**Two-jaw robot claw, driven by one hobby servo**

**Who and why**
- Schools and hobbyists own our desktop arm and want it to pick up blocks, cups and balls.
- It must survive a classroom.

**What it must do**
- Hold 0.2 kg at the tips by friction, for as long as a lesson needs, in any attitude.
- Open to at least 140 mm between the tips.
- Keep hold of a 20 mm ball without it dropping through a jaw.
- Close from fully open in under 0.5 s.

**Size and mass**
- At most 130 mm from wrist face to tips.
- At most 80 mm thick, square to the jaws' swing.
- At most 220 g with servo.

**Must fit**
- Standard servo: body 40.4 x 20 mm, 42.9 mm high with shaft, 54.5 mm over the ears; four 4.4 mm ear holes on 49.5 x 10 mm; 25-tooth, 5.9 mm spline. Sold with 11 or 20 kgf cm stall torque.
- Wrist plate: four M3 screws on a 24 mm square, driven from behind, standing out 4 to 8 mm. Other screw heads stand out within a central 19.6 mm circle.
- Supply 6.8 V, 3 A; 50 Hz pulse; three-way 2.54 mm plug.

**Use and service**
- Indoors, dry, 10 to 40 °C, handled by children: no cutting edges.
- A teacher can change the servo with hand tools, scrapping no part.

**Volume and money**
- 2,000 a year.
- Sells at about €60 with servo; works cost about €30.
- One-off tooling at most €2,000 in all.

**Shop and suppliers**
- We assemble, test and pack. Regular suppliers cover moulding, die casting, machining, sheet metal, printing, springs, plating, anodising, electronics and catalogue hardware.

---

**What the tips must carry**

The load is 0.2 kg, or 1.96 N. I take a friction of 0.3 for smooth plastic or wood on metal. Two faces share the load, so each jaw presses with 1.96 / (2 × 0.3) = 3.3 N. With 88 mm fingers, both jaws together need 2 × 3.3 × 0.088 = 0.58 N m, for minutes on end.

I count a third of stall torque as steady torque. The 11 kgf cm servo then gives 0.36 N m, enough for only 0.12 kg. The 20 kgf cm one stalls at 2 N m and gives 0.67 N m, so it is the one. At 2.6 A stall it stays inside the 3 A supply. The same torque would allow fingers of 102 mm at most; 88 mm keeps a margin of 16 % with the jaws straight ahead.

**Two jaws from one shaft**

One moving jaw against a fixed one would halve the torque. But with pivots 29 mm apart it must swing 83° out from straight ahead to open 140 mm, and its tip then lies 77 mm behind the other. It can't take a wide object square on.

Parallel linkages keep the faces parallel. Links of 50 mm swinging 45° either way would move each jaw 70 mm, and they fit the length. They need four pivots per jaw at each of two levels, sixteen in all, which the €30 does not like.

I choose two jaws geared 1:1, each swinging on one axis, with the servo shaft as one of the axes. That is four pivots and no crank. The price is that the tips move on arcs. Both jaws travel 59.3°, from tips touching to about 160 mm apart.

The servo stands between the upper and lower fingers, which puts their inner faces 57 mm apart. Two more fingers in each jaw, on 18 mm standoffs, leave gaps of 18 and 17.2 mm, so a 20 mm ball can't pass. Each gripping edge is bowed, to cage round things, and scalloped.

**Sheet, not castings**

€2,000 of tooling over eight sheet shapes, seven in aluminium and one in nylon, is €250 a shape. No mould, blanking die or casting die is made for that, so the aluminium shapes are cut by laser and two of them bent on a press brake. Steel is too heavy: the two frame plates weigh about 20.5 g in aluminium and would gain 39 g in steel of the same thickness, which alone takes the claw from about 207 g past 220 g. The standoffs are aluminium too: in brass all sixteen would weigh 17 g more, and the claw 224 g. Flat pieces are 1.9 mm 6061-T6, for hard teeth. The channels are 5052-H32, which bends at an inside radius of one thickness. Tumbling takes the edges off before anodising.

**Teeth in the finger roots**

The gear is part of the finger. Its size comes from the servo's disc horn, with four M3 screws on a 14 mm circle. Their holes reach 8.6 mm from the axis, inside a root radius of 11.3 mm. At 24 mm centres the same tooth form would leave under 1 mm there; at 29 mm it leaves 2.7 mm.

There are eleven teeth to the circle and six are cut. If one jaw is blocked and takes the whole stall torque, the force near a tooth's tip is 2000 / 16.9 = 118 N. It acts 4.8 mm above a root section 3.8 mm thick: 6 × 118 × 4.8 / (1.9 × 3.8²) = 124 MPa, about half of yield. A child's finger between bare teeth would take that force too. So a nylon plate, routed from 2 mm sheet, covers each pair of sectors on two 7 mm standoffs. Between it and the frame plate stays a slot of 7 mm, too low for a schoolchild's fingertip, and the teeth meet 9 mm inside its edge. These standoffs are screwed on before the frame is closed.

Each tooth is thinned by 0.2 mm so the sectors run dry without binding. That gives 0.4 / 14.5 rad, or 1.6°, of backlash.

Both sectors have one outline, so they mesh half a tooth apart. One pivot finger then serves in three places, turned over where needed, and one inner finger in four. The jaws close 8° off the frame's centre line, with the tips about 12 mm to the driven side.

**Keeping the follower in mesh**

The driven top finger is screwed to the horn. The follower's top finger turns on a flanged 4 × 9 × 4 mm ball bearing on an M4 stud pressed into the top plate. A brass post lifts it to the horn's height, and a spacer keeps the lock nut on the inner ring. The nut can be drawn tight without pinching the jaw.

At a one-sided stall the mesh pushes with 138 N along its pitch line. With the separating and tip forces the bearing sees about 160 N, against a static rating of around 225 N for this size.

Upside down, only the press fit holds the follower at its height. Its seat is reamed to 8.985 mm for a 9 mm bearing, and anodising tightens it further. At 40 °C the aluminium outgrows the steel by 9 × 11e-6 × 20 = 0.002 mm, so the fit remains.

The bottom fingers turn on flanged brass bushes under the bottom plate, with 0.9 mm of float to take up the heights of two channels. If a jaw is forced upwards, the bush flange catches it with about 1 mm of the 1.9 mm teeth still overlapping. In normal use the lower pivots do little: 0.2 kg on one jaw gives 1.96 × 88 / 58.9 = 2.9 N there, and the lower teeth, which share the mesh load, add about 300 / 14.5 = 21 N.

A channel joins the upper and lower fingers of each jaw. Its screws sit in slots, so the bottom finger finds its bush before they are tightened.

**Getting the servo in and out**

The frame is two plates 47 mm apart on a rear channel. The channel carries four captive M3 nuts on the 24 mm square and a 20 mm window for the wrist's screw heads.

The servo hangs from the top plate on four 10 mm standoffs. Flanged brass eyelets in its ears stop it shifting and keep the screws from crushing the plastic. It slides in from the front 4 mm low, then rises until the spline passes the plate. The 3.2 mm screw holes leave play, so a gauge bar over spline and stud sets the 29 mm centres while the screws are tightened. The lead is wound once round the servo inside the frame and ends in its own plug.

Then come the follower's top fingers, the horn, the driven top fingers, the upper tooth cover, the bushes, the bottom fingers and the lower tooth cover. Screws without a lock nut get medium thread locker. Last, the end limits go into the controller. To change the servo, the tooth covers, the jaws and the horn come off and four screws are undone; the frame stays closed.

**Against the brief**

- Holding 0.2 kg: missed. The servo's 0.67 N m is only 1.1 times the 0.60 N m from the load at its worst. That is with the claw pointing up and the jaws about 17° out, where the load also pushes them apart: 2 × 0.088 × √(3.27² + 0.98²). The jaws' own weight and friction in the dry teeth eat into that margin, so the grip is to be tested, as is servo heating over a lesson. For the usual factor of two the tips need rubber sleeves: at a friction of 0.6, to be measured, the worst load is 2 × 0.088 × √(1.63² + 0.98²) = 0.335 N m. Their rubber, their hold on the hooked tips and the new shut angle have still to be worked out.
- Any attitude: the fit is there; the bearing's hold is to be tested.
- Opening: met, 160 mm against 140. 20 mm ball: met, 18 mm gap.
- Closing time: met unloaded, 59.3 / 375 = 0.16 s against 0.5 s.
- Length: met, 26.8 + 88.3 = 115 mm of the 130. Thickness: met so far, 76.3 mm from the lower cover's screws to the stud. Mass: met so far, about 207 g. Sleeves, spring, open-end stop and lead clip together may add 3.7 mm and 13 g.
- Wrist: met. The nuts' threads end 3.4 mm in, for screws of 4 to 8 mm, and the 20 mm window clears the 19.6 mm circle. Servo: met, with standoffs on its 49.5 × 10 mm ear pattern and a 25-tooth horn. Supply: met, 2.6 A at stall against 3 A, at 6.8 V.
- Surviving a classroom: not shown. The bending of channels and fingers in a fall from a desk, and under a child's pull on a jaw, has to be worked out and then tested.
- No cutting edges: to be tested on tumbled pieces, and the slots at the tooth covers with a child-sized test finger.
- Servo change: to be tested. Nothing is scrapped, but the teacher needs the gauge bar, still to be drawn, which we will pack with every claw, and must press the eyelets into the new ears.
- Cost: not costed; suppliers' prices at 2,000 a year must be set against the €30 before release. Laser cutting, repeated shapes, four simple pivots and catalogue hardware serve it. Tooling: the parts drawn so far need no mould or die of their own, but gauges, press fixtures and any mould for the sleeves have yet to be priced against the €2,000.

Some weak spots remain. Backlash is 2.4 mm at a tip, which I accept. Nothing but the controller stops the jaws at the open end; a wrong pulse would drive them past it, so a fixed stop must be added there. The servo has no brake, so a power cut can drop the load. That can't stay either: a spring must pull the jaws shut with more than the load's 0.335 N m, yet with less than the servo's steady 0.67 N m at full opening, and its hold with the power off is to be tested. Its kind, its anchors on the jaws and its pull over the whole 59.3° have still to be worked out, so holding through a power cut is missed. The lead has no clip, so a tug on it reaches the servo; the frame must get one. The model below still lacks spring, sleeves, open-end stop and clip, and no claw goes to a school until it has all four. At full stall on the lower fingers alone, the slotted jaw channel and the servo's own output bearing need a load test.

design.py (build123d, millimetres) builds the pieces and their assembly, and ends with product, the parts list, where each made piece names the folder of its shop programs. Its other words: bodies: what moves as one, the first standing still; joins: how the copies of a body hold; joints: a tree, each at 0 in the pose drawn; stops: copies that meet at the end of a range; couples: gears, screws, belts and cables; cables: drawn only; order: each copy with the way it comes from, and how far; show: about six seconds of the product at work; stands: false if it is held, hung or bolted down; mounted: what a wall, door or bench holds; part_of: the larger machine; carries: the load of its use; yearly: how many are made in a year; spec: the ratings, loads, sizes and flows of such a product; drives: what moves each axis; tools: tool points with their payload; tolerances: datums, sizes and fits that matter, by piece.

FILE: design.py
"""G8 servo claw: two geared cage jaws of aluminium sheet, swung by one standard hobby servo."""
from math import acos, cos, degrees, radians, sin, tan

from build123d import *


# ---- Sheet and standard hardware
SHEET = 1.9  # the stock gauge for 2 mm sheet
BEND_R = SHEET
FLAT_ALLOY, BENT_ALLOY = "aluminium 6061-T6", "aluminium 5052-H32"  # hard for teeth and plates, quarter hard for the bends
CORNER_R = 2
M3, M3_PITCH, M3_CLEAR = 3, 0.5, 3.2
HEAD_D, HEAD_H, HEAD_RIM, HEAD_CROWN, SCREW_POINT = 5.6, 2.4, 1.1, 3, 0.35  # ISO 7045
CROSS_L, CROSS_FOOT, CROSS_W, CROSS_FLOOR = 3.2, 1, 0.8, 0.7
COLLAR_SCREW_D, COLLAR_SCREW_T = 7.5, 0.7  # DIN 967 pan head with collar
NUT_AF, NUT_H = 5.5, 2.4  # ISO 4032
CLINCH_D, CLINCH_H, CLINCH_HOLE, CLINCH_SHANK = 6.3, 1.5, 4.2, 0.9  # self-clinching nut M3
M4, M4_CLEAR, STUD_L = 4, 4.1, 16  # self-clinching stud
LOCK_NUT_AF, LOCK_NUT_HEX, LOCK_NUT_H, LOCK_NUT_CROWN, LOCK_NUT_MOUTH = 7, 3.2, 5, 6.6, 4.8  # ISO 10511 M4
STANDOFF_AF, FINGER_STANDOFF, SERVO_STANDOFF, COVER_STANDOFF = 4.7, 18, 10, 7
BEARING_D, BEARING_W, BEARING_FLANGE_D, BEARING_FLANGE_T = 9, 4, 10.3, 1  # flanged ball bearing F684ZZ
INNER_RING_D, SHIELD_D, SHIELD_GAP, SHIELD_SUNK, RING_BREAK = 5.4, 8, 0.1, 0.3, 0.1
BALL_TRACK, BALL_D, RACE_PLAY = 6.4, 1.6, 0.02  # the balls are drawn as one ring

# ---- Axes: both pivots stand along z, and the fingers point to -x
PIVOT_PITCH = 29
DRIVEN, FOLLOWER = -1, 1  # the side of y on which each jaw lies
TEETH, TEETH_CUT, PRESSURE_ANGLE = 11, 6, 20
TOOTH_STEP = 360 / TEETH
DRIVEN_ANGLE = 11
JAW_ANGLE = {DRIVEN: DRIVEN_ANGLE, FOLLOWER: DRIVEN_ANGLE - TOOTH_STEP / 2}  # outward from -x; like sectors mesh half a tooth apart
JAW_SHUT, JAW_OPEN = -13.3, 46  # from the pose as drawn: the follower's tip meets the driven claw just behind its tip; tips 160 apart

# ---- Fingers: x from the pivot to the tip, y outward
PITCH_R, ROOT_R, TIP_R = PIVOT_PITCH / 2, 11.3, 17.3  # contact ratio 1.27, and over 1.15 with the pivots 0.3 nearer or farther
FIRST_TOOTH, TOOTH_THINNING, TOOTH_ROUND, ROOT_ROUND = -44, 0.2, 0.9, 1.4
FINGER_L = 88
CLAW = [(85, 0), (FINGER_L + 0.3, 0), (86.5, 7.3), (63, 22.5)]  # tip, its outer corner and the knee
LONG_BACK = [(27.5, 24.7), (-3, 8.7), (7, -5.9), (19, -0.3), (23, -2.5), (32, -2.5)]
INNER_BACK = [(46.5, 20), (26, 6.3), (25, -1.2), (32, -1.2)]
BOW_CENTRE, BOW_R = (57.7, -25.7), 37.9  # the gripping edge
SCALLOPS, SCALLOP_R, SCALLOP_DEPTH, SCALLOP_FROM, SCALLOP_SPAN = 12, 2, 1.4, 51.5, 81
CREST_ROUND, TIP_ROUND = 0.6, 1
STANDOFF_AT = [(49, 16.2), (61.5, 18)]
BIG_HOLE_AT, BIG_HOLE = (16.5, 10.3), 9.2
SMALL_HOLE_AT, SMALL_HOLE = (25.3, 2.2), 5
SLOT_AT, SLOT_L, SLOT_W, SLOT_ANGLE = (28.7, 10), 12, 3, 22
HORN_PCD, HORN_CLOCK, HORN_CLEAR = 14, -31, 7.2  # 25T disc horn: four M3 on a 14 mm circle
PIVOT_HOLE = BEARING_D - 0.015  # reamed N6; once anodised it always grips the bearing, which keeps the follower in mesh upside down

# ---- Jaw bracket
BRACKET_AT, BRACKET_ANGLE = (32.8, 19.2), -6.5  # middle of its two screws on the finger
BRACKET_H, BRACKET_W, BRACKET_PITCH, BRACKET_LIP = 57, 20, 12.5, 4.7
WEB_OUT = 6.3  # screws to the web's outer face, wide enough for a nut beside a bend of one thickness
BRACKET_SLOT_L, BRACKET_SLOT_W, BRACKET_SLOT_PITCH = 33.5, 4, 8
WINDOW_W, WINDOW_DOWN = 4, 8.3  # window through each bend
FLANGE_SLOT_IN, FLANGE_SLOT_WRAP = 2.1, 30  # screw slots, from beside the screw to this angle round the bend: the bottom finger finds its pivot in them

# ---- Frame
FRAME_H = 47  # between the plates
REAR_SCREW_X, REAR_SCREW_Y = 20.5, 20.3
FRAME_HALF, FRAME_REAR, NOTCH_HALF, NOTCH_X = 27, 25.5, 13.7, 18.5
NOSE_X, NOSE_HALF, NOSE_SLOPE, NOSE_ROUND = -18.3, 17, 25, 6  # as far out as the tooth tips
SPARE_HOLE_AT = (13, -27)
COVER_R, COVER_HOLE, COVER_SCREW_X, COVER_T = 18.5, 22, 14.8, 2  # tooth covers of nylon sheet: round each pivot, from the horn's screws to past the tooth tips
TOP_APRON, BOTTOM_APRON, APRON_END, APRON_FOOT = 32.3, 30, 13, 20  # the plates widen on the lead's side
OUTPUT_HOLE = 21
REAR_LIP, REAR_NOTCH_DOWN, REAR_NOTCH_ROUND = 5.5, 6.5, 2.5
WAIST_R, WAIST_HALF = 17.5, 16
WRIST_PITCH = 24  # a square of four M3 nuts; the host's wrist plate is screwed on from behind, beside its own servo
WRIST_WINDOW = 20  # clears the five screw heads of a 25T disc horn on that plate

# ---- Pivots: the upper ones locate the jaws; the lower ones guide them, and catch a follower that is forced along its bearing
PIVOT_PLAY, LEAD_IN = 0.05, 0.3
SPIGOT_D = PIVOT_HOLE - PIVOT_PLAY
LOWER_FLOAT = 0.9  # under the bush's flange: room for the channels' heights and bends, but too little for the teeth to part
BUSH_D, BUSH_SPIGOT, BUSH_RECESS_D, BUSH_RECESS = 11, 4.9, 6, 2.6
POST_D, POST_NOSE_D, POST_NOSE = 8, 5.3, 0.6  # the nose bears on the inner ring only
SPACER_H = 1.5  # keeps the lock nut off the bearing's shield and outer ring

# ---- Servo, standard size, 42.9 high: z = 0 under the ears, the lead at -y
SERVO_L, SERVO_W, SERVO_AXIS, SERVO_DOWN, SERVO_UP = 40.4, 20, 10.1, 26.7, 10
SERVO_MID = SERVO_L / 2 - SERVO_AXIS
SERVO_COVER, SERVO_CAP, SERVO_SHOULDER, SERVO_SEAM, SERVO_ROUND = 4, 3, 6, 0.25, 1.2
DECK_INSET, RIB_W, RIB_H, RIB_SLOPE = 1.5, 1.4, 1.8, 16
CASE_SCREW_D, CASE_SCREW_H, CASE_SCREW_INSET, CASE_CROSS = 3.8, 1.2, 2, (2, 0.5, 0.7)
EARS_L, EARS_W, EAR_T, EAR_HOLE, EAR_MOUTH, EAR_PITCH = 54.5, 18.6, 2.5, 4.4, 2.6, (10, 49.5)
COLLAR_D, COLLAR_TOP_D, COLLAR_H = 13, 11, 2.4
SPLINE_D, SPLINE_ROOT, SPLINE_TEETH, SPLINE_H = 5.9, 5.4, 25, 3.8  # 25T hobby spline with an M3 centre thread
SPLINE_TOP = SERVO_UP + COLLAR_H + SPLINE_H
OUTPUT_SUNK, OUTPUT_THREAD = 4, 6.5
GROMMET, GROMMET_ROUND, LEAD_Z = (7, 2.5, 4), 0.8, 3.5 - SERVO_DOWN
SLEEVE_D, SLEEVE_L, SLEEVE_BORE = EAR_HOLE + 0.08, EAR_T - 0.05, 3.1  # pressed into the ears
SLEEVE_FLANGE_D, SLEEVE_FLANGE = 6, 0.5
HORN_D, HORN_DISC = 20, 3
HORN_HUB, HORN_SOCKET, HORN_WEB = 9, 3.3, 2.5
WIRE_D, PLUG, PLUG_PITCH = 1.3, (7.9, 2.6, 14), 2.54  # three-way 2.54 mm servo socket
LATCH_WINDOW, LATCH_TONGUE, LATCH_FROM, LATCH_DEPTH = (2, 6.5), (1.1, 3.5), 4.8, 0.7
CONTACT, CONTACT_BORE, CONTACT_SUNK = (1.9, 1.5, 8), 0.7, 0.8

# ---- Heights, from the heads of the lower tooth cover's screws
COVER_DROP = 4.7  # from the heads of the bottom fingers' screws down to those
Z_LOW = COVER_DROP + HEAD_H  # underside of the bottom fingers
Z_TOP = Z_LOW + SHEET + BRACKET_H  # underside of the top fingers
Z_EARS = Z_TOP - HORN_WEB - SPLINE_TOP
Z_STANDOFF = Z_EARS + EAR_T + SLEEVE_FLANGE
Z_TOP_PLATE = Z_STANDOFF + SERVO_STANDOFF
Z_DECK = Z_TOP_PLATE + SHEET
Z_BOTTOM_PLATE = Z_TOP_PLATE - FRAME_H - SHEET
Z_WRIST = Z_TOP_PLATE - FRAME_H / 2
Z_BUSH = Z_LOW + SHEET + LOWER_FLOAT
Z_BEARING = Z_TOP - BEARING_FLANGE_T
Z_INNER_LOW = Z_LOW + SHEET + FINGER_STANDOFF
Z_INNER_TOP = Z_TOP - FINGER_STANDOFF - SHEET
POST_H = Z_BEARING - Z_DECK
BUSH_FLANGE = Z_BOTTOM_PLATE - Z_BUSH
Z_LOW_COVER = Z_BOTTOM_PLATE - COVER_STANDOFF - COVER_T
Z_TOP_COVER = Z_DECK + COVER_STANDOFF

UP = (Align.CENTER, Align.CENTER, Align.MIN)
DOWN = (Align.CENTER, Align.CENTER, Align.MAX)


def polar(r, angle, centre=(0, 0)):
    return (centre[0] + r * cos(radians(angle)), centre[1] + r * sin(radians(angle)))


def corners_at(sketch, points, within=0.01):
    return [v for v in sketch.vertices() if any((Vector(v) - Vector(p)).length < within for p in points)]


def corners_on(sketch, centre, r):
    return [v for v in sketch.vertices() if abs((Vector(v) - Vector(centre)).length - r) < 0.001]


BRACKET_SCREWS = [polar(k * BRACKET_PITCH / 2, BRACKET_ANGLE, BRACKET_AT) for k in (-1, 1)]
HORN_SCREWS = [polar(HORN_PCD / 2, HORN_CLOCK + 90 * k) for k in range(4)]
EAR_HOLES = [(i * EAR_PITCH[0] / 2, SERVO_MID + j * EAR_PITCH[1] / 2) for j in (-1, 1) for i in (-1, 1)]
PIVOT = {side: (0, side * PITCH_R) for side in (DRIVEN, FOLLOWER)}
SERVO_SCREWS = [(x, y + PIVOT[DRIVEN][1]) for x, y in EAR_HOLES]
REAR_SCREWS = [(REAR_SCREW_X, k * REAR_SCREW_Y) for k in (-1, 1)]
COVER_SCREWS = [(k * COVER_SCREW_X, 0) for k in (-1, 1)]
WRIST_NUTS = [(i * WRIST_PITCH / 2, j * WRIST_PITCH / 2) for j in (-1, 1) for i in (-1, 1)]
CASE_SCREWS = [(i * (SERVO_W / 2 - CASE_SCREW_INSET), SERVO_MID + j * (SERVO_L / 2 - CASE_SCREW_INSET)) for j in (-1, 1) for i in (-1, 1)]


# ---- Fingers
def tooth_outline():
    """One tooth along x: an arc through three points of the involute, radial below the base circle, with a round tip."""
    base_r = PITCH_R * cos(radians(PRESSURE_ANGLE))

    def flank(r):
        involute = [degrees(tan(a) - a) for a in (radians(PRESSURE_ANGLE), acos(base_r / r))]
        return TOOTH_STEP / 4 - degrees(TOOTH_THINNING / 2 / PITCH_R) + involute[0] - involute[1]

    with BuildSketch() as tooth:
        with BuildLine():
            for k in (-1, 1):
                Line((0, 0), polar(base_r, k * flank(base_r)))
                ThreePointArc(*[polar(r, k * flank(r)) for r in (base_r, PITCH_R + 0.5, TIP_R)])
            Line(polar(TIP_R, -flank(TIP_R)), polar(TIP_R, flank(TIP_R)))
        make_face()
        fillet(corners_on(tooth, (0, 0), TIP_R), TOOTH_ROUND)
    return tooth.sketch


def blade_outline(back):
    """A finger's blade: the claw, the given back, and the bowed edge with its scallops."""
    with BuildSketch() as blade:
        Polygon(*CLAW, *back, align=None)
        with Locations(BOW_CENTRE):
            Circle(BOW_R, mode=Mode.SUBTRACT)
            with PolarLocations(BOW_R + SCALLOP_DEPTH - SCALLOP_R, SCALLOPS, SCALLOP_FROM, SCALLOP_SPAN, endpoint=True):
                Circle(SCALLOP_R, mode=Mode.SUBTRACT)
        fillet(corners_on(blade, BOW_CENTRE, BOW_R), CREST_ROUND)
        fillet(corners_at(blade, [CLAW[1], INNER_BACK[2]]), TIP_ROUND)
        fillet(corners_at(blade, [*CLAW[2:], *back]), CORNER_R)
        with Locations(*STANDOFF_AT):
            Circle(M3_CLEAR / 2, mode=Mode.SUBTRACT)
    return blade.sketch


def long_finger_outline():
    blade, tooth = blade_outline(LONG_BACK), tooth_outline()
    with BuildSketch() as finger:
        add(blade)
        Circle(ROOT_R)
        with PolarLocations(0, TEETH_CUT, FIRST_TOOTH, -TEETH_CUT * TOOTH_STEP):
            add(tooth)
        fillet(corners_on(finger, (0, 0), ROOT_R), ROOT_ROUND)
        with Locations(*BRACKET_SCREWS):
            Circle(M3_CLEAR / 2, mode=Mode.SUBTRACT)
        with Locations(BIG_HOLE_AT):
            Circle(BIG_HOLE / 2, mode=Mode.SUBTRACT)
        with Locations(SMALL_HOLE_AT):
            Circle(SMALL_HOLE / 2, mode=Mode.SUBTRACT)
        with Locations(SLOT_AT):
            SlotOverall(SLOT_L, SLOT_W, rotation=SLOT_ANGLE, mode=Mode.SUBTRACT)
    return finger.sketch


def make_horn_finger():
    outline = long_finger_outline()
    with BuildPart() as finger:
        extrude(outline, amount=SHEET)
        Hole(HORN_CLEAR / 2)
        with Locations(*HORN_SCREWS):
            Hole(M3_CLEAR / 2)
    return finger.part


def make_pivot_finger():
    outline = long_finger_outline()
    with BuildPart() as finger:
        extrude(outline, amount=SHEET)
        Hole(PIVOT_HOLE / 2)
    return finger.part


def make_inner_finger():
    outline = blade_outline(INNER_BACK)
    with BuildPart() as finger:
        extrude(outline, amount=SHEET)
    return finger.part


# ---- Bent channels: the screws stand on x = 0, the web lies at +x, z = 0 is half way up
def channel_section(height, lip):
    with BuildSketch(Plane.XZ) as section:
        for inset, mode in ((0, Mode.ADD), (SHEET, Mode.SUBTRACT)):
            with Locations((WEB_OUT - inset, 0)):
                RectangleRounded(height, height - 2 * inset, BEND_R + SHEET - inset, align=(Align.MAX, Align.CENTER), mode=mode)
        split(bisect_by=Plane.YZ.offset(-lip))
    return section.sketch


def make_jaw_bracket():
    section = channel_section(BRACKET_H, BRACKET_LIP)
    bend_x, bend_z, wrap = WEB_OUT - BEND_R - SHEET, BRACKET_H / 2 - BEND_R - SHEET, radians(FLANGE_SLOT_WRAP)
    with BuildPart() as bracket:
        extrude(section, amount=BRACKET_W / 2, both=True)
        fillet(bracket.edges().filter_by(Axis.Z).group_by(Axis.X)[0], CORNER_R)
        with BuildSketch(Plane.YZ.offset(WEB_OUT)):
            with GridLocations(BRACKET_SLOT_PITCH, 0, 2, 1):
                SlotOverall(BRACKET_SLOT_L, BRACKET_SLOT_W, rotation=90)
            with GridLocations(0, BRACKET_H, 1, 2):
                SlotOverall(2 * WINDOW_DOWN, WINDOW_W, rotation=90)
        extrude(amount=-BEND_R - SHEET, mode=Mode.SUBTRACT)
        with BuildSketch():  # the windows run on into the flanges, as far as the screws
            with Locations((WEB_OUT / 2 - SHEET / 2, 0)):
                Rectangle(WEB_OUT - SHEET, WINDOW_W)
            Circle(WINDOW_W / 2)
            with Locations((-FLANGE_SLOT_IN, 0)):  # the screw slots
                with GridLocations(0, BRACKET_PITCH, 1, 2):
                    SlotOverall(FLANGE_SLOT_IN + bend_x, M3_CLEAR, align=(Align.MIN, Align.CENTER))
        extrude(amount=BRACKET_H / 2, both=True, mode=Mode.SUBTRACT)
        for k in (-1, 1):  # their outer ends lean with the bend
            with BuildSketch(Plane((bend_x, 0, k * bend_z), x_dir=(cos(wrap), 0, -k * sin(wrap)), z_dir=(sin(wrap), 0, k * cos(wrap)))):
                with GridLocations(0, BRACKET_PITCH, 1, 2):
                    SlotOverall(FLANGE_SLOT_IN + bend_x, M3_CLEAR, align=(Align.MAX, Align.CENTER))
            extrude(amount=BEND_R + 2 * SHEET, mode=Mode.SUBTRACT)
    return bracket.part


def make_rear_bracket():
    section = channel_section(FRAME_H, REAR_LIP)
    with BuildPart() as bracket:
        extrude(section, amount=FRAME_HALF, both=True)
        with BuildSketch(Plane.YZ):  # the notches leave four tabs
            with GridLocations(0, FRAME_H, 1, 2):
                RectangleRounded(2 * NOTCH_HALF, 2 * REAR_NOTCH_DOWN, REAR_NOTCH_ROUND)
            with GridLocations(2 * (WAIST_HALF + WAIST_R), 0, 2, 1):
                Circle(WAIST_R)
            Circle(WRIST_WINDOW / 2)
            with Locations(*WRIST_NUTS):
                Circle(CLINCH_HOLE / 2)
        extrude(amount=WEB_OUT, both=True, mode=Mode.SUBTRACT)
        fillet(bracket.edges().filter_by(Axis.Z).group_by(Axis.X)[0], CORNER_R)
        waist_ends = [e for e in bracket.edges().filter_by(Axis.X) if abs(e.center().Y) > FRAME_HALF - 0.01 and abs(e.center().Z) < WAIST_R]
        fillet(waist_ends, CORNER_R)
        with GridLocations(0, 2 * REAR_SCREW_Y, 1, 2):
            Hole(M3_CLEAR / 2)
    return bracket.part


# ---- Frame plates
def plate_outline(apron):
    def cheek(y):
        return (NOSE_X + (abs(y) - NOSE_HALF) * tan(radians(NOSE_SLOPE)), y)

    nose = [(NOSE_X, NOSE_HALF), (NOSE_X, -NOSE_HALF)]
    rim = [cheek(-apron), (APRON_END, -apron), (APRON_FOOT, -FRAME_HALF), (FRAME_REAR, -FRAME_HALF), (FRAME_REAR, -NOTCH_HALF),
           (NOTCH_X, -NOTCH_HALF), (NOTCH_X, NOTCH_HALF), (FRAME_REAR, NOTCH_HALF), (FRAME_REAR, FRAME_HALF), cheek(FRAME_HALF)]
    with BuildSketch() as plate:
        Polygon(*nose, *rim, align=None)
        fillet(corners_at(plate, nose), NOSE_ROUND)
        fillet(corners_at(plate, rim), CORNER_R)
        with Locations(*REAR_SCREWS, *COVER_SCREWS):
            Circle(M3_CLEAR / 2, mode=Mode.SUBTRACT)
    return plate.sketch


def make_top_plate():
    outline = plate_outline(TOP_APRON)
    with BuildPart() as plate:
        extrude(outline, amount=SHEET)
        with Locations(PIVOT[DRIVEN]):
            Hole(OUTPUT_HOLE / 2)
        with Locations(PIVOT[FOLLOWER]):
            Hole(M4 / 2)
        with Locations(SPARE_HOLE_AT, *SERVO_SCREWS):
            Hole(M3_CLEAR / 2)
    return plate.part


def make_bottom_plate():
    outline = plate_outline(BOTTOM_APRON)
    with BuildPart() as plate:
        extrude(outline, amount=SHEET)
        with Locations(*PIVOT.values()):
            Hole(CLINCH_HOLE / 2)
    return plate.part


def make_tooth_cover():
    """Keeps fingers out of the teeth; one lies over the upper sectors and one under the lower."""
    with BuildPart() as cover:
        with BuildSketch():
            SlotOverall(PIVOT_PITCH + 2 * COVER_R, 2 * COVER_R, rotation=90)
            with Locations(*PIVOT.values()):
                Circle(COVER_HOLE / 2, mode=Mode.SUBTRACT)
            with Locations(*COVER_SCREWS):
                Circle(M3_CLEAR / 2, mode=Mode.SUBTRACT)
        extrude(amount=COVER_T)
    return cover.part


# ---- Turned sleeves: z = 0 is the shoulder, and the spigot points up
def make_pivot_bush():
    """Screwed tight with its flange against the bottom plate. The finger floats on its spigot, in whose end the screw's head lies sunk."""
    with BuildPart() as bush:
        Cylinder(BUSH_D / 2, BUSH_FLANGE, align=DOWN)
        Cylinder(SPIGOT_D / 2, BUSH_SPIGOT, align=UP)
        chamfer(bush.edges().sort_by(Axis.Z)[-1], LEAD_IN)
        with Locations((0, 0, BUSH_SPIGOT)):
            CounterBoreHole(M3_CLEAR / 2, BUSH_RECESS_D / 2, BUSH_RECESS)
    return bush.part


def make_pivot_post():
    """Lifts the follower's bearing to the height of the horn. The lock nut clamps the inner ring on it, and never the finger."""
    with BuildPart() as post:
        Cylinder(POST_D / 2, POST_H - POST_NOSE, align=DOWN)
        Cylinder(POST_NOSE_D / 2, POST_NOSE, align=UP)
        Hole(M4_CLEAR / 2)
        chamfer(post.edges().group_by(Axis.Z)[0].sort_by(SortBy.RADIUS)[0], LEAD_IN)
    return post.part


def make_bearing_spacer():
    with BuildPart() as spacer:
        Cylinder(POST_NOSE_D / 2, SPACER_H, align=UP)
        Hole(M4_CLEAR / 2)
    return spacer.part


def make_ear_sleeve():
    """A flanged eyelet: it locates the servo's plastic ear, seats the standoff and takes the ear screw's pull."""
    with BuildPart() as sleeve:
        Cylinder(SLEEVE_FLANGE_D / 2, SLEEVE_FLANGE, align=DOWN)
        Cylinder(SLEEVE_D / 2, SLEEVE_L, align=UP)
        chamfer(sleeve.edges().sort_by(Axis.Z)[-1], LEAD_IN)
        Hole(SLEEVE_BORE / 2)
    return sleeve.part


# ---- Bought parts
def make_screw(length):
    with BuildPart() as screw:
        with BuildSketch(Plane.XZ):
            with BuildLine():
                Polyline((HEAD_CROWN / 2, HEAD_H), (0, HEAD_H), (0, -length), (M3 / 2 - SCREW_POINT, -length), (M3 / 2, SCREW_POINT - length),
                         (M3 / 2, 0), (HEAD_D / 2, 0), (HEAD_D / 2, HEAD_RIM))
                RadiusArc((HEAD_D / 2, HEAD_RIM), (HEAD_CROWN / 2, HEAD_H), -HEAD_D / 4)
            make_face()
        revolve(axis=Axis.Z)
        for plane in (Plane.XZ, Plane.YZ):  # cross recess
            with BuildSketch(plane):
                Polygon((-CROSS_L / 2, HEAD_H), (-CROSS_FOOT / 2, CROSS_FLOOR), (CROSS_FOOT / 2, CROSS_FLOOR), (CROSS_L / 2, HEAD_H), align=None)
            extrude(amount=CROSS_W / 2, both=True, mode=Mode.SUBTRACT)
    return screw.part


def make_collar_screw(length):
    plain = make_screw(length)
    with BuildPart() as screw:
        add(plain)
        Cylinder(COLLAR_SCREW_D / 2, COLLAR_SCREW_T, align=UP)
    return screw.part


def make_hexagon(across_flats, height, thread=M3):
    """A nut or standoff: hexagon bar with turned ends, tapped right through."""
    with BuildPart() as hexagon:
        Cylinder(0.59 * across_flats, height, align=UP)
        chamfer(hexagon.edges().filter_by(GeomType.CIRCLE), 0.08 * across_flats)
        with BuildSketch():
            RegularPolygon(across_flats / 2, 6, major_radius=False, rotation=30)
        extrude(amount=height, mode=Mode.INTERSECT)
        Hole(thread / 2)
    return hexagon.part


def make_lock_nut():
    nut = make_hexagon(LOCK_NUT_AF, LOCK_NUT_HEX, M4)
    with BuildPart() as lock_nut:
        add(nut)
        with Locations((0, 0, LOCK_NUT_HEX)):
            Cylinder(LOCK_NUT_CROWN / 2, LOCK_NUT_H - LOCK_NUT_HEX, align=UP)
        fillet(lock_nut.edges().sort_by(Axis.Z)[-1], 0.6)
        with Locations((0, 0, LOCK_NUT_H)):
            CounterBoreHole(M4 / 2, LOCK_NUT_MOUTH / 2, 0.4)
    return lock_nut.part


def make_clinch_nut():
    with BuildPart() as nut:
        Cylinder(CLINCH_D / 2, CLINCH_H, align=UP)
        Cylinder(CLINCH_HOLE / 2, CLINCH_SHANK, align=DOWN)
        Hole(M3 / 2)
    return nut.part


def make_stud():
    """Its ribbed head is pressed flush into the sheet at z = 0."""
    with BuildPart() as stud:
        Cylinder(M4 / 2, STUD_L, align=UP)
        chamfer(stud.edges().sort_by(Axis.Z)[-1], 0.45)
    return stud.part


def make_inner_ring():
    with BuildPart() as ring:
        Cylinder(INNER_RING_D / 2, BEARING_W, align=UP)
        Hole(M4 / 2)
        with Locations((0, 0, BEARING_W / 2)):
            Torus(BALL_TRACK / 2, BALL_D / 2 + RACE_PLAY, mode=Mode.SUBTRACT)
    return ring.part


def make_outer_ring():
    """With its flange at z = 0, the balls and both shields."""
    with BuildPart() as ring:
        Cylinder(BEARING_D / 2, BEARING_W, align=UP)
        chamfer(ring.edges().sort_by(Axis.Z)[-1], RING_BREAK)
        Cylinder(BEARING_FLANGE_D / 2, BEARING_FLANGE_T, align=UP)
        with Locations((0, 0, 0), (0, 0, BEARING_W - SHIELD_SUNK)):
            Cylinder(SHIELD_D / 2, SHIELD_SUNK, align=UP, mode=Mode.SUBTRACT)
        Hole(INNER_RING_D / 2 + SHIELD_GAP)
        with Locations((0, 0, BEARING_W / 2)):
            Torus(BALL_TRACK / 2, BALL_D / 2)
    return ring.part


def spline_outline(play):
    with BuildSketch() as spline:
        Polygon(*[polar((SPLINE_ROOT if k % 2 else SPLINE_D) / 2 + play, 180 * k / SPLINE_TEETH) for k in range(2 * SPLINE_TEETH)], align=None)
    return spline.sketch


def make_servo_case():
    far = SERVO_L - SERVO_AXIS
    with BuildPart() as case:
        with BuildSketch(Plane.YZ):  # the gear cap slopes down toward the motor's end
            Polygon((-SERVO_AXIS, -SERVO_DOWN), (far, -SERVO_DOWN), (far, SERVO_SHOULDER), (SERVO_MID, SERVO_UP - 1), (-SERVO_AXIS, SERVO_UP - 1), align=None)
        extrude(amount=SERVO_W / 2, both=True)
        fillet(case.edges().filter_by(Axis.Z), SERVO_ROUND)
        for z in (-SERVO_CAP, SERVO_COVER - SERVO_DOWN):  # seams of gear cap and bottom cover
            with BuildSketch(Plane.XY.offset(z)):
                with Locations((0, SERVO_MID)):
                    Rectangle(SERVO_W + 1, SERVO_L + 1)
                    RectangleRounded(SERVO_W - 2 * SERVO_SEAM, SERVO_L - 2 * SERVO_SEAM, SERVO_ROUND - SERVO_SEAM, mode=Mode.SUBTRACT)
            extrude(amount=SERVO_SEAM, mode=Mode.SUBTRACT)
        with BuildSketch():  # raised deck over the gears
            Circle(SERVO_W / 2 - DECK_INSET / 2)
            RectangleRounded(SERVO_W - 2 * DECK_INSET, far - 3 * DECK_INSET, SERVO_ROUND, align=(Align.CENTER, Align.MIN))
        extrude(amount=SERVO_UP)
        with Locations((0, 0, SERVO_UP)):
            Cone(COLLAR_D / 2, COLLAR_TOP_D / 2, COLLAR_H, align=UP)
        with BuildSketch():  # ears, with open holes
            with Locations((0, SERVO_MID)):
                RectangleRounded(EARS_W, EARS_L, SERVO_ROUND)
            with Locations(*EAR_HOLES):
                Circle(EAR_HOLE / 2, mode=Mode.SUBTRACT)
            with Locations((0, SERVO_MID)):
                with GridLocations(EAR_PITCH[0], EARS_L, 2, 2):
                    Rectangle(EAR_MOUTH, EARS_L - EAR_PITCH[1], mode=Mode.SUBTRACT)
        extrude(amount=EAR_T)
        with BuildSketch(Plane.YZ):  # a rib on each ear
            with Locations((SERVO_MID, EAR_T)):
                Trapezoid(EARS_L - 1, RIB_H, RIB_SLOPE, align=(Align.CENTER, Align.MIN))
        extrude(amount=RIB_W / 2, both=True)
        with BuildSketch(Plane.XZ.offset(SERVO_AXIS)):  # the lead's grommet
            with Locations((0, LEAD_Z)):
                RectangleRounded(GROMMET[0], GROMMET[2], GROMMET_ROUND)
                Rectangle(3 * WIRE_D + 0.4, WIRE_D + 0.4, mode=Mode.SUBTRACT)
        extrude(amount=GROMMET[1])
        with Locations((0, 0, SERVO_UP + COLLAR_H)):
            Hole(SPLINE_D / 2 + PIVOT_PLAY, OUTPUT_SUNK)
        with BuildSketch(Plane.XY.offset(-SERVO_DOWN)):  # the bottom cover's corners are cut back for the case screws
            with Locations(*CASE_SCREWS):
                Circle(CASE_SCREW_INSET + 0.5)
        extrude(amount=CASE_SCREW_H, mode=Mode.SUBTRACT)
    return case.part


def make_case_screw():
    """The head only; the shank lies inside the servo."""
    with BuildPart() as head:
        Cylinder(CASE_SCREW_D / 2, CASE_SCREW_H, align=UP)
        fillet(head.edges().sort_by(Axis.Z)[0], CASE_SCREW_H / 2)
        for turn in (0, 90):
            Box(*CASE_CROSS, rotation=(0, 0, turn), align=UP, mode=Mode.SUBTRACT)
    return head.part


def make_servo_output():
    spline = spline_outline(0)
    with BuildPart() as output:
        extrude(spline, amount=-SPLINE_H)
        with Locations((0, 0, -SPLINE_H)):
            Cylinder(SPLINE_D / 2, OUTPUT_SUNK, align=DOWN)
        Hole(M3 / 2, OUTPUT_THREAD)
    return output.part


def make_horn():
    """z = 0 is the floor of the spline's socket."""
    socket = spline_outline(0.01)
    with BuildPart() as horn:
        with Locations((0, 0, HORN_WEB)):
            Cylinder(HORN_D / 2, HORN_DISC, align=DOWN)
            Cylinder(HORN_HUB / 2, HORN_WEB + HORN_SOCKET, align=DOWN)
        chamfer(horn.edges().filter_by(GeomType.CIRCLE).group_by(SortBy.RADIUS)[-1], LEAD_IN)
        extrude(socket, amount=-HORN_SOCKET, mode=Mode.SUBTRACT)
        Hole(M3_CLEAR / 2)
        with Locations(*HORN_SCREWS):
            Hole(M3 / 2)
    return horn.part


def make_plug():
    """The wires enter at z = 0; the latches face -y."""
    _, thick, length = PLUG
    with BuildPart() as plug:
        Box(*PLUG, align=UP)
        chamfer(plug.edges().filter_by(Axis.Z).group_by(Axis.Y)[-1], 0.5)  # the key
        with GridLocations(PLUG_PITCH, 0, 3, 1):
            Box(WIRE_D + 0.3, WIRE_D + 0.3, 2, align=UP, mode=Mode.SUBTRACT)
            with Locations((0, 0, length)):
                Box(CONTACT[0], CONTACT[1], CONTACT[2] + CONTACT_SUNK, align=DOWN, mode=Mode.SUBTRACT)
        with BuildSketch(Plane.XZ.offset(thick / 2)):
            with GridLocations(PLUG_PITCH, 0, 3, 1):
                with Locations((0, LATCH_FROM)):
                    Rectangle(*LATCH_WINDOW, align=(Align.CENTER, Align.MIN))
                    Rectangle(*LATCH_TONGUE, align=(Align.CENTER, Align.MIN), mode=Mode.SUBTRACT)
        extrude(amount=-LATCH_DEPTH, mode=Mode.SUBTRACT)
    return plug.part


def make_plug_contact():
    """A crimped socket for a 0.64 mm square pin; z = 0 is its mouth."""
    with BuildPart() as contact:
        Box(*CONTACT, align=DOWN)
        Box(CONTACT_BORE, CONTACT_BORE, CONTACT[2], align=DOWN, mode=Mode.SUBTRACT)
    return contact.part


# ---- Places
def jaw(side, z, point=(0, 0), turn=0):
    """Upright at a point of a finger, with x along the finger and then turned outward."""
    pivot = Location((*PIVOT[side], z), 180 - side * JAW_ANGLE[side])
    return pivot * Location((point[0], -side * point[1], 0), -side * turn)


def finger_place(side, z):
    """The follower's fingers are the driven jaw's, turned over."""
    return jaw(side, z) if side == DRIVEN else jaw(side, z + SHEET) * OVER


def frame(point, z):
    return Location((*point, z))


def on_web(point):
    """On the inner face of the rear bracket's web, looking forward."""
    return Location((REAR_SCREW_X + WEB_OUT - SHEET, point[0], Z_WRIST + point[1]), (0, -90, 0))

OVER = Rot(180, 0, 0)
SIDES = (DRIVEN, FOLLOWER)
PLUG_PLACE = Plane(origin=(-9.7, 68.5, COVER_DROP + 30.5), x_dir=(1, 1.4, 1), z_dir=(-1, 0, 1))  # clear of the open jaw

if __name__ == "__main__":
    horn_finger, pivot_finger, inner_finger = make_horn_finger(), make_pivot_finger(), make_inner_finger()
    jaw_bracket, rear_bracket, top_plate, bottom_plate = make_jaw_bracket(), make_rear_bracket(), make_top_plate(), make_bottom_plate()
    bush, post, spacer, sleeve = make_pivot_bush(), make_pivot_post(), make_bearing_spacer(), make_ear_sleeve()
    servo_case, servo_output, horn, plug = make_servo_case(), make_servo_output(), make_horn(), make_plug()
    finger_standoff, servo_standoff = make_hexagon(STANDOFF_AF, FINGER_STANDOFF), make_hexagon(STANDOFF_AF, SERVO_STANDOFF)
    tooth_cover, cover_standoff = make_tooth_cover(), make_hexagon(STANDOFF_AF, COVER_STANDOFF)
    case_screw, contact = make_case_screw(), make_plug_contact()
    screw_5, screw_6, screw_8, collar_screw = make_screw(5), make_screw(6), make_screw(8), make_collar_screw(8)
    nut, lock_nut, clinch_nut, stud = make_hexagon(NUT_AF, NUT_H), make_lock_nut(), make_clinch_nut(), make_stud()
    inner_ring, outer_ring = make_inner_ring(), make_outer_ring()
    assembly = Compound(children=[
        frame((0, 0), Z_BOTTOM_PLATE) * bottom_plate,  # Bottom plate-1
        frame((0, 0), Z_TOP_PLATE) * top_plate,  # Top plate-1
        frame((REAR_SCREW_X, 0), Z_WRIST) * rear_bracket,  # Rear bracket-1
        *[on_web(p) * clinch_nut for p in WRIST_NUTS],  # Wrist nut
        *[frame(p, Z_BOTTOM_PLATE) * OVER * screw_8 for p in REAR_SCREWS],  # Frame screw
        *[frame(p, Z_DECK) * screw_8 for p in REAR_SCREWS],  # Frame screw
        *[frame(p, Z_BOTTOM_PLATE + 2 * SHEET) * nut for p in REAR_SCREWS],  # Frame nut
        *[frame(p, Z_TOP_PLATE - SHEET) * OVER * nut for p in REAR_SCREWS],  # Frame nut
        *[frame(p, z) * cover_standoff for z in (Z_BOTTOM_PLATE - COVER_STANDOFF, Z_DECK) for p in COVER_SCREWS],  # Cover standoff
        *[frame(p, Z_BOTTOM_PLATE + SHEET) * screw_5 for p in COVER_SCREWS],  # Cover screw
        *[frame(p, Z_TOP_PLATE) * OVER * screw_5 for p in COVER_SCREWS],  # Cover screw
        *[frame(p, Z_LOW_COVER) * OVER * screw_5 for p in COVER_SCREWS],  # Cover screw
        *[frame(p, Z_TOP_COVER + COVER_T) * screw_5 for p in COVER_SCREWS],  # Cover screw
        *[frame((0, 0), z) * tooth_cover for z in (Z_LOW_COVER, Z_TOP_COVER)],  # Tooth cover
        frame(PIVOT[DRIVEN], Z_EARS) * servo_case,  # Servo case-1
        jaw(DRIVEN, Z_EARS + SPLINE_TOP) * servo_output,  # Servo output-1
        *[frame(PIVOT[DRIVEN], Z_EARS - SERVO_DOWN) * Location(p) * case_screw for p in CASE_SCREWS],  # Case screw
        PLUG_PLACE.location * plug,  # Servo plug-1
        *[PLUG_PLACE.location * Location((k * PLUG_PITCH, 0, PLUG[2] - CONTACT_SUNK)) * contact for k in (-1, 0, 1)],  # Plug contact
        *[frame(p, Z_STANDOFF) * servo_standoff for p in SERVO_SCREWS],  # Servo standoff
        *[frame(p, Z_EARS + EAR_T) * OVER * sleeve for p in SERVO_SCREWS],  # Ear sleeve
        *[frame(p, Z_EARS) * OVER * collar_screw for p in SERVO_SCREWS],  # Ear screw
        *[frame(p, Z_DECK) * screw_6 for p in SERVO_SCREWS],  # Servo screw
        *[frame(PIVOT[s], Z_BOTTOM_PLATE + SHEET) * clinch_nut for s in SIDES],  # Pivot nut
        *[frame(PIVOT[s], Z_BUSH) * OVER * bush for s in SIDES],  # Pivot bush
        *[frame(PIVOT[s], Z_BUSH - BUSH_SPIGOT + BUSH_RECESS) * OVER * screw_8 for s in SIDES],  # Lower pivot screw
        frame(PIVOT[FOLLOWER], Z_TOP_PLATE) * stud,  # Pivot stud-1
        frame(PIVOT[FOLLOWER], Z_BEARING - POST_NOSE) * post,  # Pivot post-1
        frame(PIVOT[FOLLOWER], Z_BEARING) * inner_ring,  # Bearing inner ring-1
        frame(PIVOT[FOLLOWER], Z_BEARING) * outer_ring,  # Bearing outer ring-1
        frame(PIVOT[FOLLOWER], Z_BEARING + BEARING_W) * spacer,  # Bearing spacer-1
        frame(PIVOT[FOLLOWER], Z_BEARING + BEARING_W + SPACER_H) * lock_nut,  # Lock nut-1
        jaw(DRIVEN, Z_EARS + SPLINE_TOP) * horn,  # Horn-1
        jaw(DRIVEN, Z_TOP) * screw_8,  # Shaft screw-1
        *[jaw(DRIVEN, Z_TOP + SHEET, p) * screw_5 for p in HORN_SCREWS],  # Horn screw
        finger_place(DRIVEN, Z_TOP) * horn_finger,  # Horn finger-1
        *[finger_place(s, Z_LOW) * pivot_finger for s in SIDES],  # Pivot finger
        finger_place(FOLLOWER, Z_TOP) * pivot_finger,  # Pivot finger-3
        *[finger_place(s, z) * inner_finger for s in SIDES for z in (Z_INNER_LOW, Z_INNER_TOP)],  # Inner finger
        *[jaw(s, z, p) * finger_standoff for s in SIDES for z in (Z_LOW + SHEET, Z_INNER_TOP + SHEET) for p in STANDOFF_AT],  # Finger standoff
        *[jaw(s, z, p) * OVER * screw_6 for s in SIDES for z in (Z_LOW, Z_INNER_TOP) for p in STANDOFF_AT],  # Finger screw
        *[jaw(s, z + SHEET, p) * screw_6 for s in SIDES for z in (Z_INNER_LOW, Z_TOP) for p in STANDOFF_AT],  # Finger screw
        *[jaw(s, Z_TOP - BRACKET_H / 2, BRACKET_AT, BRACKET_ANGLE + 90) * jaw_bracket for s in SIDES],  # Jaw bracket
        *[jaw(s, Z_LOW, p) * OVER * screw_8 for s in SIDES for p in BRACKET_SCREWS],  # Bracket screw
        *[jaw(s, Z_TOP + SHEET, p) * screw_8 for s in SIDES for p in BRACKET_SCREWS],  # Bracket screw
        *[jaw(s, Z_LOW + 2 * SHEET, p, BRACKET_ANGLE + 90) * nut for s in SIDES for p in BRACKET_SCREWS],  # Bracket nut
        *[jaw(s, Z_TOP - SHEET, p, BRACKET_ANGLE + 90) * OVER * nut for s in SIDES for p in BRACKET_SCREWS],  # Bracket nut
    ])


def copies(name, *numbers):
    return [f"{name}-{n}" for n in numbers]


def sheet_piece(folder, alloy=FLAT_ALLOY):
    return {"folder": folder, "material": alloy, "finish": "aluminium"}


def turned_piece(folder):
    return {"folder": folder, "material": "brass C360", "finish": "brass"}


def screw_piece(length):
    return {"bought": f"ISO7045 M3x{length}", "finish": "nickel"}


def tapped(start, end):
    return {"male": False, "d": M3, "pitch": M3_PITCH, "from": start, "to": end}


def standoff_piece(length, grams):
    return {"bought": f"hexagon standoff M3 x {length}, female-female, {STANDOFF_AF} across flats, aluminium", "material": FLAT_ALLOY, "finish": "aluminium",
            "grams": grams, "threads": [tapped([0, 0, 0], [0, 0, length / 2]), tapped([0, 0, length], [0, 0, length / 2])]}


# The flat lead, wound once round the servo: its middle wire's way, with z from the bottom fingers' screws, and the direction from orange to brown
LEAD_START = Vector(0, PIVOT[DRIVEN][1] - SERVO_AXIS, Z_EARS + LEAD_Z)
LEAD_WAY = [((2.5, -33, 23), (1, 0.3, -0.4)), ((9, -30.5, 29), (1, 0.1, -0.7)), ((13, -23, 34), (1, -0.3, -0.3)), ((16, -15, 40), (1, 0, 0)),
            ((15.5, 3, 41.5), (1, 0, 0)), ((12.5, 18, 34.5), (1, 0, 0)), ((4, 23, 25.5), (1, 0, -0.6)), ((-5, 21, 16), (1, 0, -0.3)),
            ((-8, 11, 12), (1, 0, 0)), ((-7.5, -18, 12), (1, 0, 0)), ((-6.5, -29.5, 12), (1, 0, -0.6)), ((1.5, -35.5, 12), (0, -0.3, -1)),
            ((8.5, -32, 12.5), (1, -0.6, -0.8)), ((13, -21, 16), (1, 0, 0)), ((13, -5, 18.5), (1, 0, 0)), ((13, 30, 16.5), (1, 0, 0)),
            ((13, 55, 16.5), (1, 0, 0.3)), ((6, 68, 19.5), (0.9, 1, 0.9))]
WIRES = {-1: "orange", 0: "red", 1: "brown"}


def wire(k):
    """One of the lead's three wires, from the servo's grommet to its contact in the plug."""
    start = LEAD_START + Vector(k * WIRE_D, 0, 0)
    end = PLUG_PLACE.from_local_coords((k * PLUG_PITCH, 0, 0))
    middle = [LEAD_START, *[Vector(p) + Vector(0, 0, COVER_DROP) for p, _ in LEAD_WAY], PLUG_PLACE.origin]
    way = [(start, Vector(0, -1, 0)), (start - Vector(0, GROMMET[1], 0), Vector(0, -1, 0))]
    for before, here, after, (_, across) in zip(middle, middle[1:], middle[2:], LEAD_WAY):
        along = ((here - before).normalized() + (after - here).normalized()).normalized()
        way.append((here + along.cross(Vector(across)).cross(along).normalized() * k * WIRE_D, along))
    way += [(end, PLUG_PLACE.z_dir), (end + PLUG_PLACE.z_dir * 2, PLUG_PLACE.z_dir)]
    return {"d": WIRE_D, "finish": f"{WIRES[k]} plastic", "through": [["frame", list(p), list(along)] for p, along in way]}


ABOVE, BELOW, FRONT = [0, 0, 1], [0, 0, -1], [-1, 0, 0]
PAST_BRACKET = [[0, 0, -5], [-18, 0, 0], [0, 0, -30]]  # a bottom unit's way: off its bush, forward, down


def put(names, way, travel=20):
    return {"put": names, "from": way, "travel": travel}


def finger_unit(name, long_finger, n, *first_steps):
    """A long finger, two standoffs and the n-th inner finger. Odd n are the bottom units; the top ones carry the jaw bracket too."""
    pair = (2 * n - 1, 2 * n)
    lower_screws, upper_screws = copies("Finger screw", *pair), copies("Finger screw", *[k + 8 for k in pair])
    out, back, first, last = (ABOVE, BELOW, lower_screws, upper_screws) if n % 2 else (BELOW, ABOVE, upper_screws, lower_screws)
    steps = [{"put": [long_finger]}, *first_steps]
    if n % 2 == 0:
        steps += [put([f"Jaw bracket-{n // 2}"], BELOW), put(copies("Bracket screw", n + 3, n + 4), ABOVE), put(copies("Bracket nut", n + 3, n + 4), BELOW, 6)]
    inward = list(jaw(DRIVEN if n < 3 else FOLLOWER, 0, turn=-90).x_axis.direction)
    steps += [put(copies("Finger standoff", *pair), out), put(first, back), put([f"Inner finger-{n}"], inward), put(last, out)]
    return {"group": name, "steps": steps}


def jaw_copies(n):
    """What both jaws have alike; n is 0 for the driven jaw and 1 for the follower."""
    four = [4 * n + k for k in (1, 2, 3, 4)]
    bolts = [2 * n + k for k in (1, 2, 5, 6)]
    return [f"Pivot finger-{n + 1}", f"Jaw bracket-{n + 1}", *copies("Inner finger", 2 * n + 1, 2 * n + 2), *copies("Finger standoff", *four),
            *copies("Finger screw", *four, *[k + 8 for k in four]), *copies("Bracket screw", *bolts), *copies("Bracket nut", *bolts)]


STALL_TORQUE, SERVO_SPEED, VOLTS, STALL_AMPS = 2, 375, 6.8, 2.6  # N m, degrees a second
RATED_TORQUE = STALL_TORQUE / 3  # in steady use
PAYLOAD_KG, GRIP_FRICTION = 0.2, 0.3
GRIP_TORQUE = PAYLOAD_KG * 9.81 / GRIP_FRICTION * FINGER_L  # N mm for both jaws together, to hold the payload by friction at the tips
SERVO = f"hobby servo standard 60 g, digital, 180 deg, metal gears, {STALL_TORQUE} N m at {VOLTS} V {STALL_AMPS} A, with lead and plug"
SERVO_PARTS = ["Servo case-1", "Servo output-1", *copies("Case screw", 1, 2, 3, 4), "Servo plug-1", *copies("Plug contact", 1, 2, 3)]
BEARING = "flanged ball bearing F684ZZ, 4 x 9 x 4, radial clearance MC5"  # the tight seat takes up part of this clearance

product = {
    "name": "G8 servo claw",
    "yearly": 2000,
    "pieces": {
        "Horn finger": sheet_piece("horn_finger"),
        "Pivot finger": sheet_piece("pivot_finger"),
        "Inner finger": sheet_piece("inner_finger"),
        "Jaw bracket": sheet_piece("jaw_bracket", BENT_ALLOY),
        "Rear bracket": sheet_piece("rear_bracket", BENT_ALLOY),
        "Top plate": sheet_piece("top_plate"),
        "Bottom plate": sheet_piece("bottom_plate"),
        "Tooth cover": {"folder": "tooth_cover", "material": "pa6", "finish": "black plastic"},
        "Pivot bush": turned_piece("pivot_bush"),
        "Pivot post": turned_piece("pivot_post"),
        "Bearing spacer": turned_piece("bearing_spacer"),
        "Ear sleeve": turned_piece("ear_sleeve"),
        "Servo case": {"bought": SERVO, "material": "pa6, glass-filled", "finish": "black plastic", "grams": 57.8},
        "Servo output": {"bought": SERVO, "material": "brass", "finish": "brass", "grams": 1.2, "threads": [tapped([0, 0, 0], [0, 0, -OUTPUT_THREAD])]},
        "Case screw": {"bought": SERVO, "material": "steel", "finish": "nickel", "grams": 0.08},
        "Servo plug": {"bought": SERVO, "material": "pa6", "finish": "black plastic", "grams": 0.4},
        "Plug contact": {"bought": SERVO, "material": "phosphor bronze", "finish": "nickel", "grams": 0.1},
        "Horn": {"bought": "disc horn 25T, 20 mm, four M3 on 14 mm, aluminium", "material": "aluminium 6061-T6", "finish": "aluminium", "grams": 2.5,
                 "threads": [tapped([*p, HORN_WEB], [*p, HORN_WEB - HORN_DISC]) for p in HORN_SCREWS]},
        "Bearing inner ring": {"bought": BEARING, "material": "bearing steel 100Cr6", "finish": "ground steel", "grams": 0.3},
        "Bearing outer ring": {"bought": BEARING, "material": "bearing steel 100Cr6", "finish": "ground steel", "grams": 0.8},
        "Finger standoff": standoff_piece(FINGER_STANDOFF, 0.7),
        "Servo standoff": standoff_piece(SERVO_STANDOFF, 0.4),
        "Cover standoff": standoff_piece(COVER_STANDOFF, 0.3),
        # Every screw without a lock nut goes in with medium thread locker, which is not listed as a join
        **{name: screw_piece(5) for name in ("Horn screw", "Cover screw")},
        **{name: screw_piece(6) for name in ("Finger screw", "Servo screw")},
        **{name: screw_piece(8) for name in ("Frame screw", "Bracket screw", "Shaft screw", "Lower pivot screw")},
        "Ear screw": {"bought": "pan head screw with collar DIN 967 M3x8, cross recess", "material": "steel", "finish": "nickel", "grams": 0.8,
                      "threads": [{**tapped([0, 0, 0], [0, 0, -8]), "male": True}]},
        **{name: {"bought": "ISO4032 M3", "finish": "nickel"} for name in ("Frame nut", "Bracket nut")},
        **{name: {"bought": "CLINCH M3", "finish": "nickel"} for name in ("Wrist nut", "Pivot nut")},
        "Pivot stud": {"bought": f"STUD M4x{STUD_L}", "finish": "zinc steel"},
        "Lock nut": {"bought": "ISO10511 M4", "finish": "zinc steel"},
    },
    "bodies": {
        "frame": ["Bottom plate-1", "Top plate-1", "Rear bracket-1", "Servo case-1", *copies("Tooth cover", 1, 2)],
        "driven jaw": ["Horn finger-1", "Horn-1", "Servo output-1", "Shaft screw-1", *copies("Horn screw", 1, 2, 3, 4), *jaw_copies(0)],
        "follower jaw": ["Pivot finger-3", "Bearing outer ring-1", *jaw_copies(1)],
    },
    "joins": [["Pivot stud-1", "Top plate-1", "press"], ["Bearing outer ring-1", "Pivot finger-3", "press"],
              *[[nut, "Rear bracket-1", "press"] for nut in copies("Wrist nut", 1, 2, 3, 4)],
              *[[nut, "Bottom plate-1", "press"] for nut in copies("Pivot nut", 1, 2)],
              *[[sleeve, "Servo case-1", "press"] for sleeve in copies("Ear sleeve", 1, 2, 3, 4)]],
    "tolerances": {"Pivot finger": {"features": [{"at": [0, 0, SHEET / 2], "size": "H6"}]}},  # on the size as drawn, before anodising
    "joints": [
        {"name": "grip", "type": "hinge", "on": "frame", "moves": "driven jaw", "at": [*PIVOT[DRIVEN], Z_TOP], "axis": ABOVE, "range": [JAW_SHUT, JAW_OPEN]},
        {"name": "follower", "type": "hinge", "on": "frame", "moves": "follower jaw", "at": [*PIVOT[FOLLOWER], Z_TOP], "axis": ABOVE, "range": [-JAW_OPEN, -JAW_SHUT]},
    ],
    # The bottom sectors, Pivot finger-1 and Pivot finger-2, mesh as well and share the load; only the top pair is listed
    "couples": [{"follows": "follower", "drive": "grip", "ratio": -1, "between": ["Pivot finger-3", "Horn finger-1"]}],
    # The open end has no stop: the host limits the pulse, and the teeth stay in mesh up to it.
    "stops": [{"joint": "grip", "at": JAW_SHUT, "between": ["Horn finger-1", "Pivot finger-3"]}],
    "drives": [{"joint": "grip", "by": ["Servo case-1", "Servo output-1"], "rated": RATED_TORQUE, "peak": STALL_TORQUE, "speed": SERVO_SPEED, "brake": False}],
    "tools": [{"on": "Inner finger-2", "at": list(jaw(DRIVEN, Z_INNER_TOP, (FINGER_L, 0)).position), "payload_kg": PAYLOAD_KG}],
    # One rail: 6.8 V, 3 A from the host's servo supply, on red (+) and brown (-); the motor stalls at 2.6 A. Orange carries the 50 Hz pulse.
    # Motor bridge, controller and position potentiometer lie inside the servo, behind this one lead. No brake; the host's stop cuts the rail.
    "cables": [wire(k) for k in WIRES],
    # Frame and bracket nuts lie beside a web: an open-ended spanner holds them from the channel's open side, and the screw is turned.
    # The servo goes in, and comes out again, with its standoffs on and the frame closed.
    # A gauge bar over spline and stud holds the pivots 29 apart while the servo screws are drawn tight.
    # The lock nut is drawn tight, 1 N m. The horn goes on with the servo at its closing end.
    # The bottom fingers find their place on their bushes before the lower bracket screws are drawn tight.
    # The lead is wound round the servo by hand before the jaws go on, which has no step here
    "order": [
        {"put": ["Top plate-1"]}, put(["Pivot stud-1"], BELOW),
        put(copies("Cover standoff", 3, 4), ABOVE), put(copies("Cover screw", 3, 4), BELOW),
        {"group": "wrist face", "steps": [{"put": ["Rear bracket-1"]}, put(copies("Wrist nut", 1, 2, 3, 4), FRONT)]},
        put(["@wrist face"], BELOW), put(copies("Frame screw", 3, 4), ABOVE), put(copies("Frame nut", 3, 4), BELOW, 6),
        {"group": "floor", "steps": [{"put": ["Bottom plate-1"]}, put(copies("Pivot nut", 1, 2), ABOVE),
                                     put(copies("Cover standoff", 1, 2), BELOW), put(copies("Cover screw", 1, 2), ABOVE)]},
        put(["@floor"], BELOW), put(copies("Frame screw", 1, 2), BELOW), put(copies("Frame nut", 1, 2), ABOVE, 6),
        {"group": "servo", "steps": [
            {"put": SERVO_PARTS}, put(copies("Ear sleeve", 1, 2, 3, 4), ABOVE),
            put(copies("Servo standoff", 1, 2, 3, 4), ABOVE),
            {"put": copies("Ear screw", 1, 2), "path": [[0, 0, -10], [0, -10, 0]]}, put(copies("Ear screw", 3, 4), BELOW, 40)]},
        {"put": ["@servo"], "path": [[0, 0, -4], [-40, 0, 0]]}, put(copies("Servo screw", 1, 2, 3, 4), ABOVE),
        put(["Pivot post-1"], ABOVE),
        finger_unit("follower top fingers", "Pivot finger-3", 4, put(["Bearing outer ring-1", "Bearing inner ring-1"], BELOW)),
        put(["@follower top fingers"], ABOVE, 70), put(["Bearing spacer-1"], ABOVE), put(["Lock nut-1"], ABOVE),
        put(["Horn-1"], ABOVE), put(["Shaft screw-1"], ABOVE),
        finger_unit("driven top fingers", "Horn finger-1", 2), put(["@driven top fingers"], ABOVE, 70), put(copies("Horn screw", 1, 2, 3, 4), ABOVE),
        put(["Tooth cover-2"], ABOVE), put(copies("Cover screw", 7, 8), ABOVE),
        put(["Pivot bush-1"], BELOW), put(["Lower pivot screw-1"], BELOW), put(["Pivot bush-2"], BELOW), put(["Lower pivot screw-2"], BELOW),
        finger_unit("driven bottom fingers", "Pivot finger-1", 1), {"put": ["@driven bottom fingers"], "path": PAST_BRACKET},
        finger_unit("follower bottom fingers", "Pivot finger-2", 3), {"put": ["@follower bottom fingers"], "path": PAST_BRACKET},
        put(copies("Bracket screw", 1, 2, 3, 4), BELOW),
        {"put": copies("Bracket nut", 1, 2), "path": [[0, 0, 6], [0, 25, 0]]}, {"put": copies("Bracket nut", 3, 4), "path": [[0, 0, 6], [0, -25, 0]]},
        put(["Tooth cover-1"], BELOW), put(copies("Cover screw", 5, 6), BELOW),
    ],
    "show": [{"move": {"grip": JAW_OPEN}, "seconds": 1.5}, {"move": {"grip": JAW_SHUT}, "seconds": 2},
             {"move": {"grip": JAW_OPEN / 2}, "seconds": 1.2}, {"move": {"grip": 0}, "seconds": 1.3}],
    "carries": [{"on": copies("Inner finger", 1, 2, 3, 4), "newtons": PAYLOAD_KG * 9.81}],
    # The finished claw goes on its arm with four of the host's M3 screws, driven from behind into the wrist nuts, 4 to 8 mm deep.
    "stands": False, "mounted": ["Rear bracket-1"], "part_of": "robot arm",
    "spec": {
        "grams": 190,
        "size": [112, None, 76], "volts": VOLTS, "watts": round(VOLTS * STALL_AMPS), "mates": [["Rear bracket-1", f"holes {WRIST_PITCH}"]],
        "work": [{"drive": "grip", "by": "motor", "out": "follower", "travel": JAW_OPEN - JAW_SHUT, "newtons": GRIP_TORQUE, "rated": 1000 * RATED_TORQUE}],
    },
}
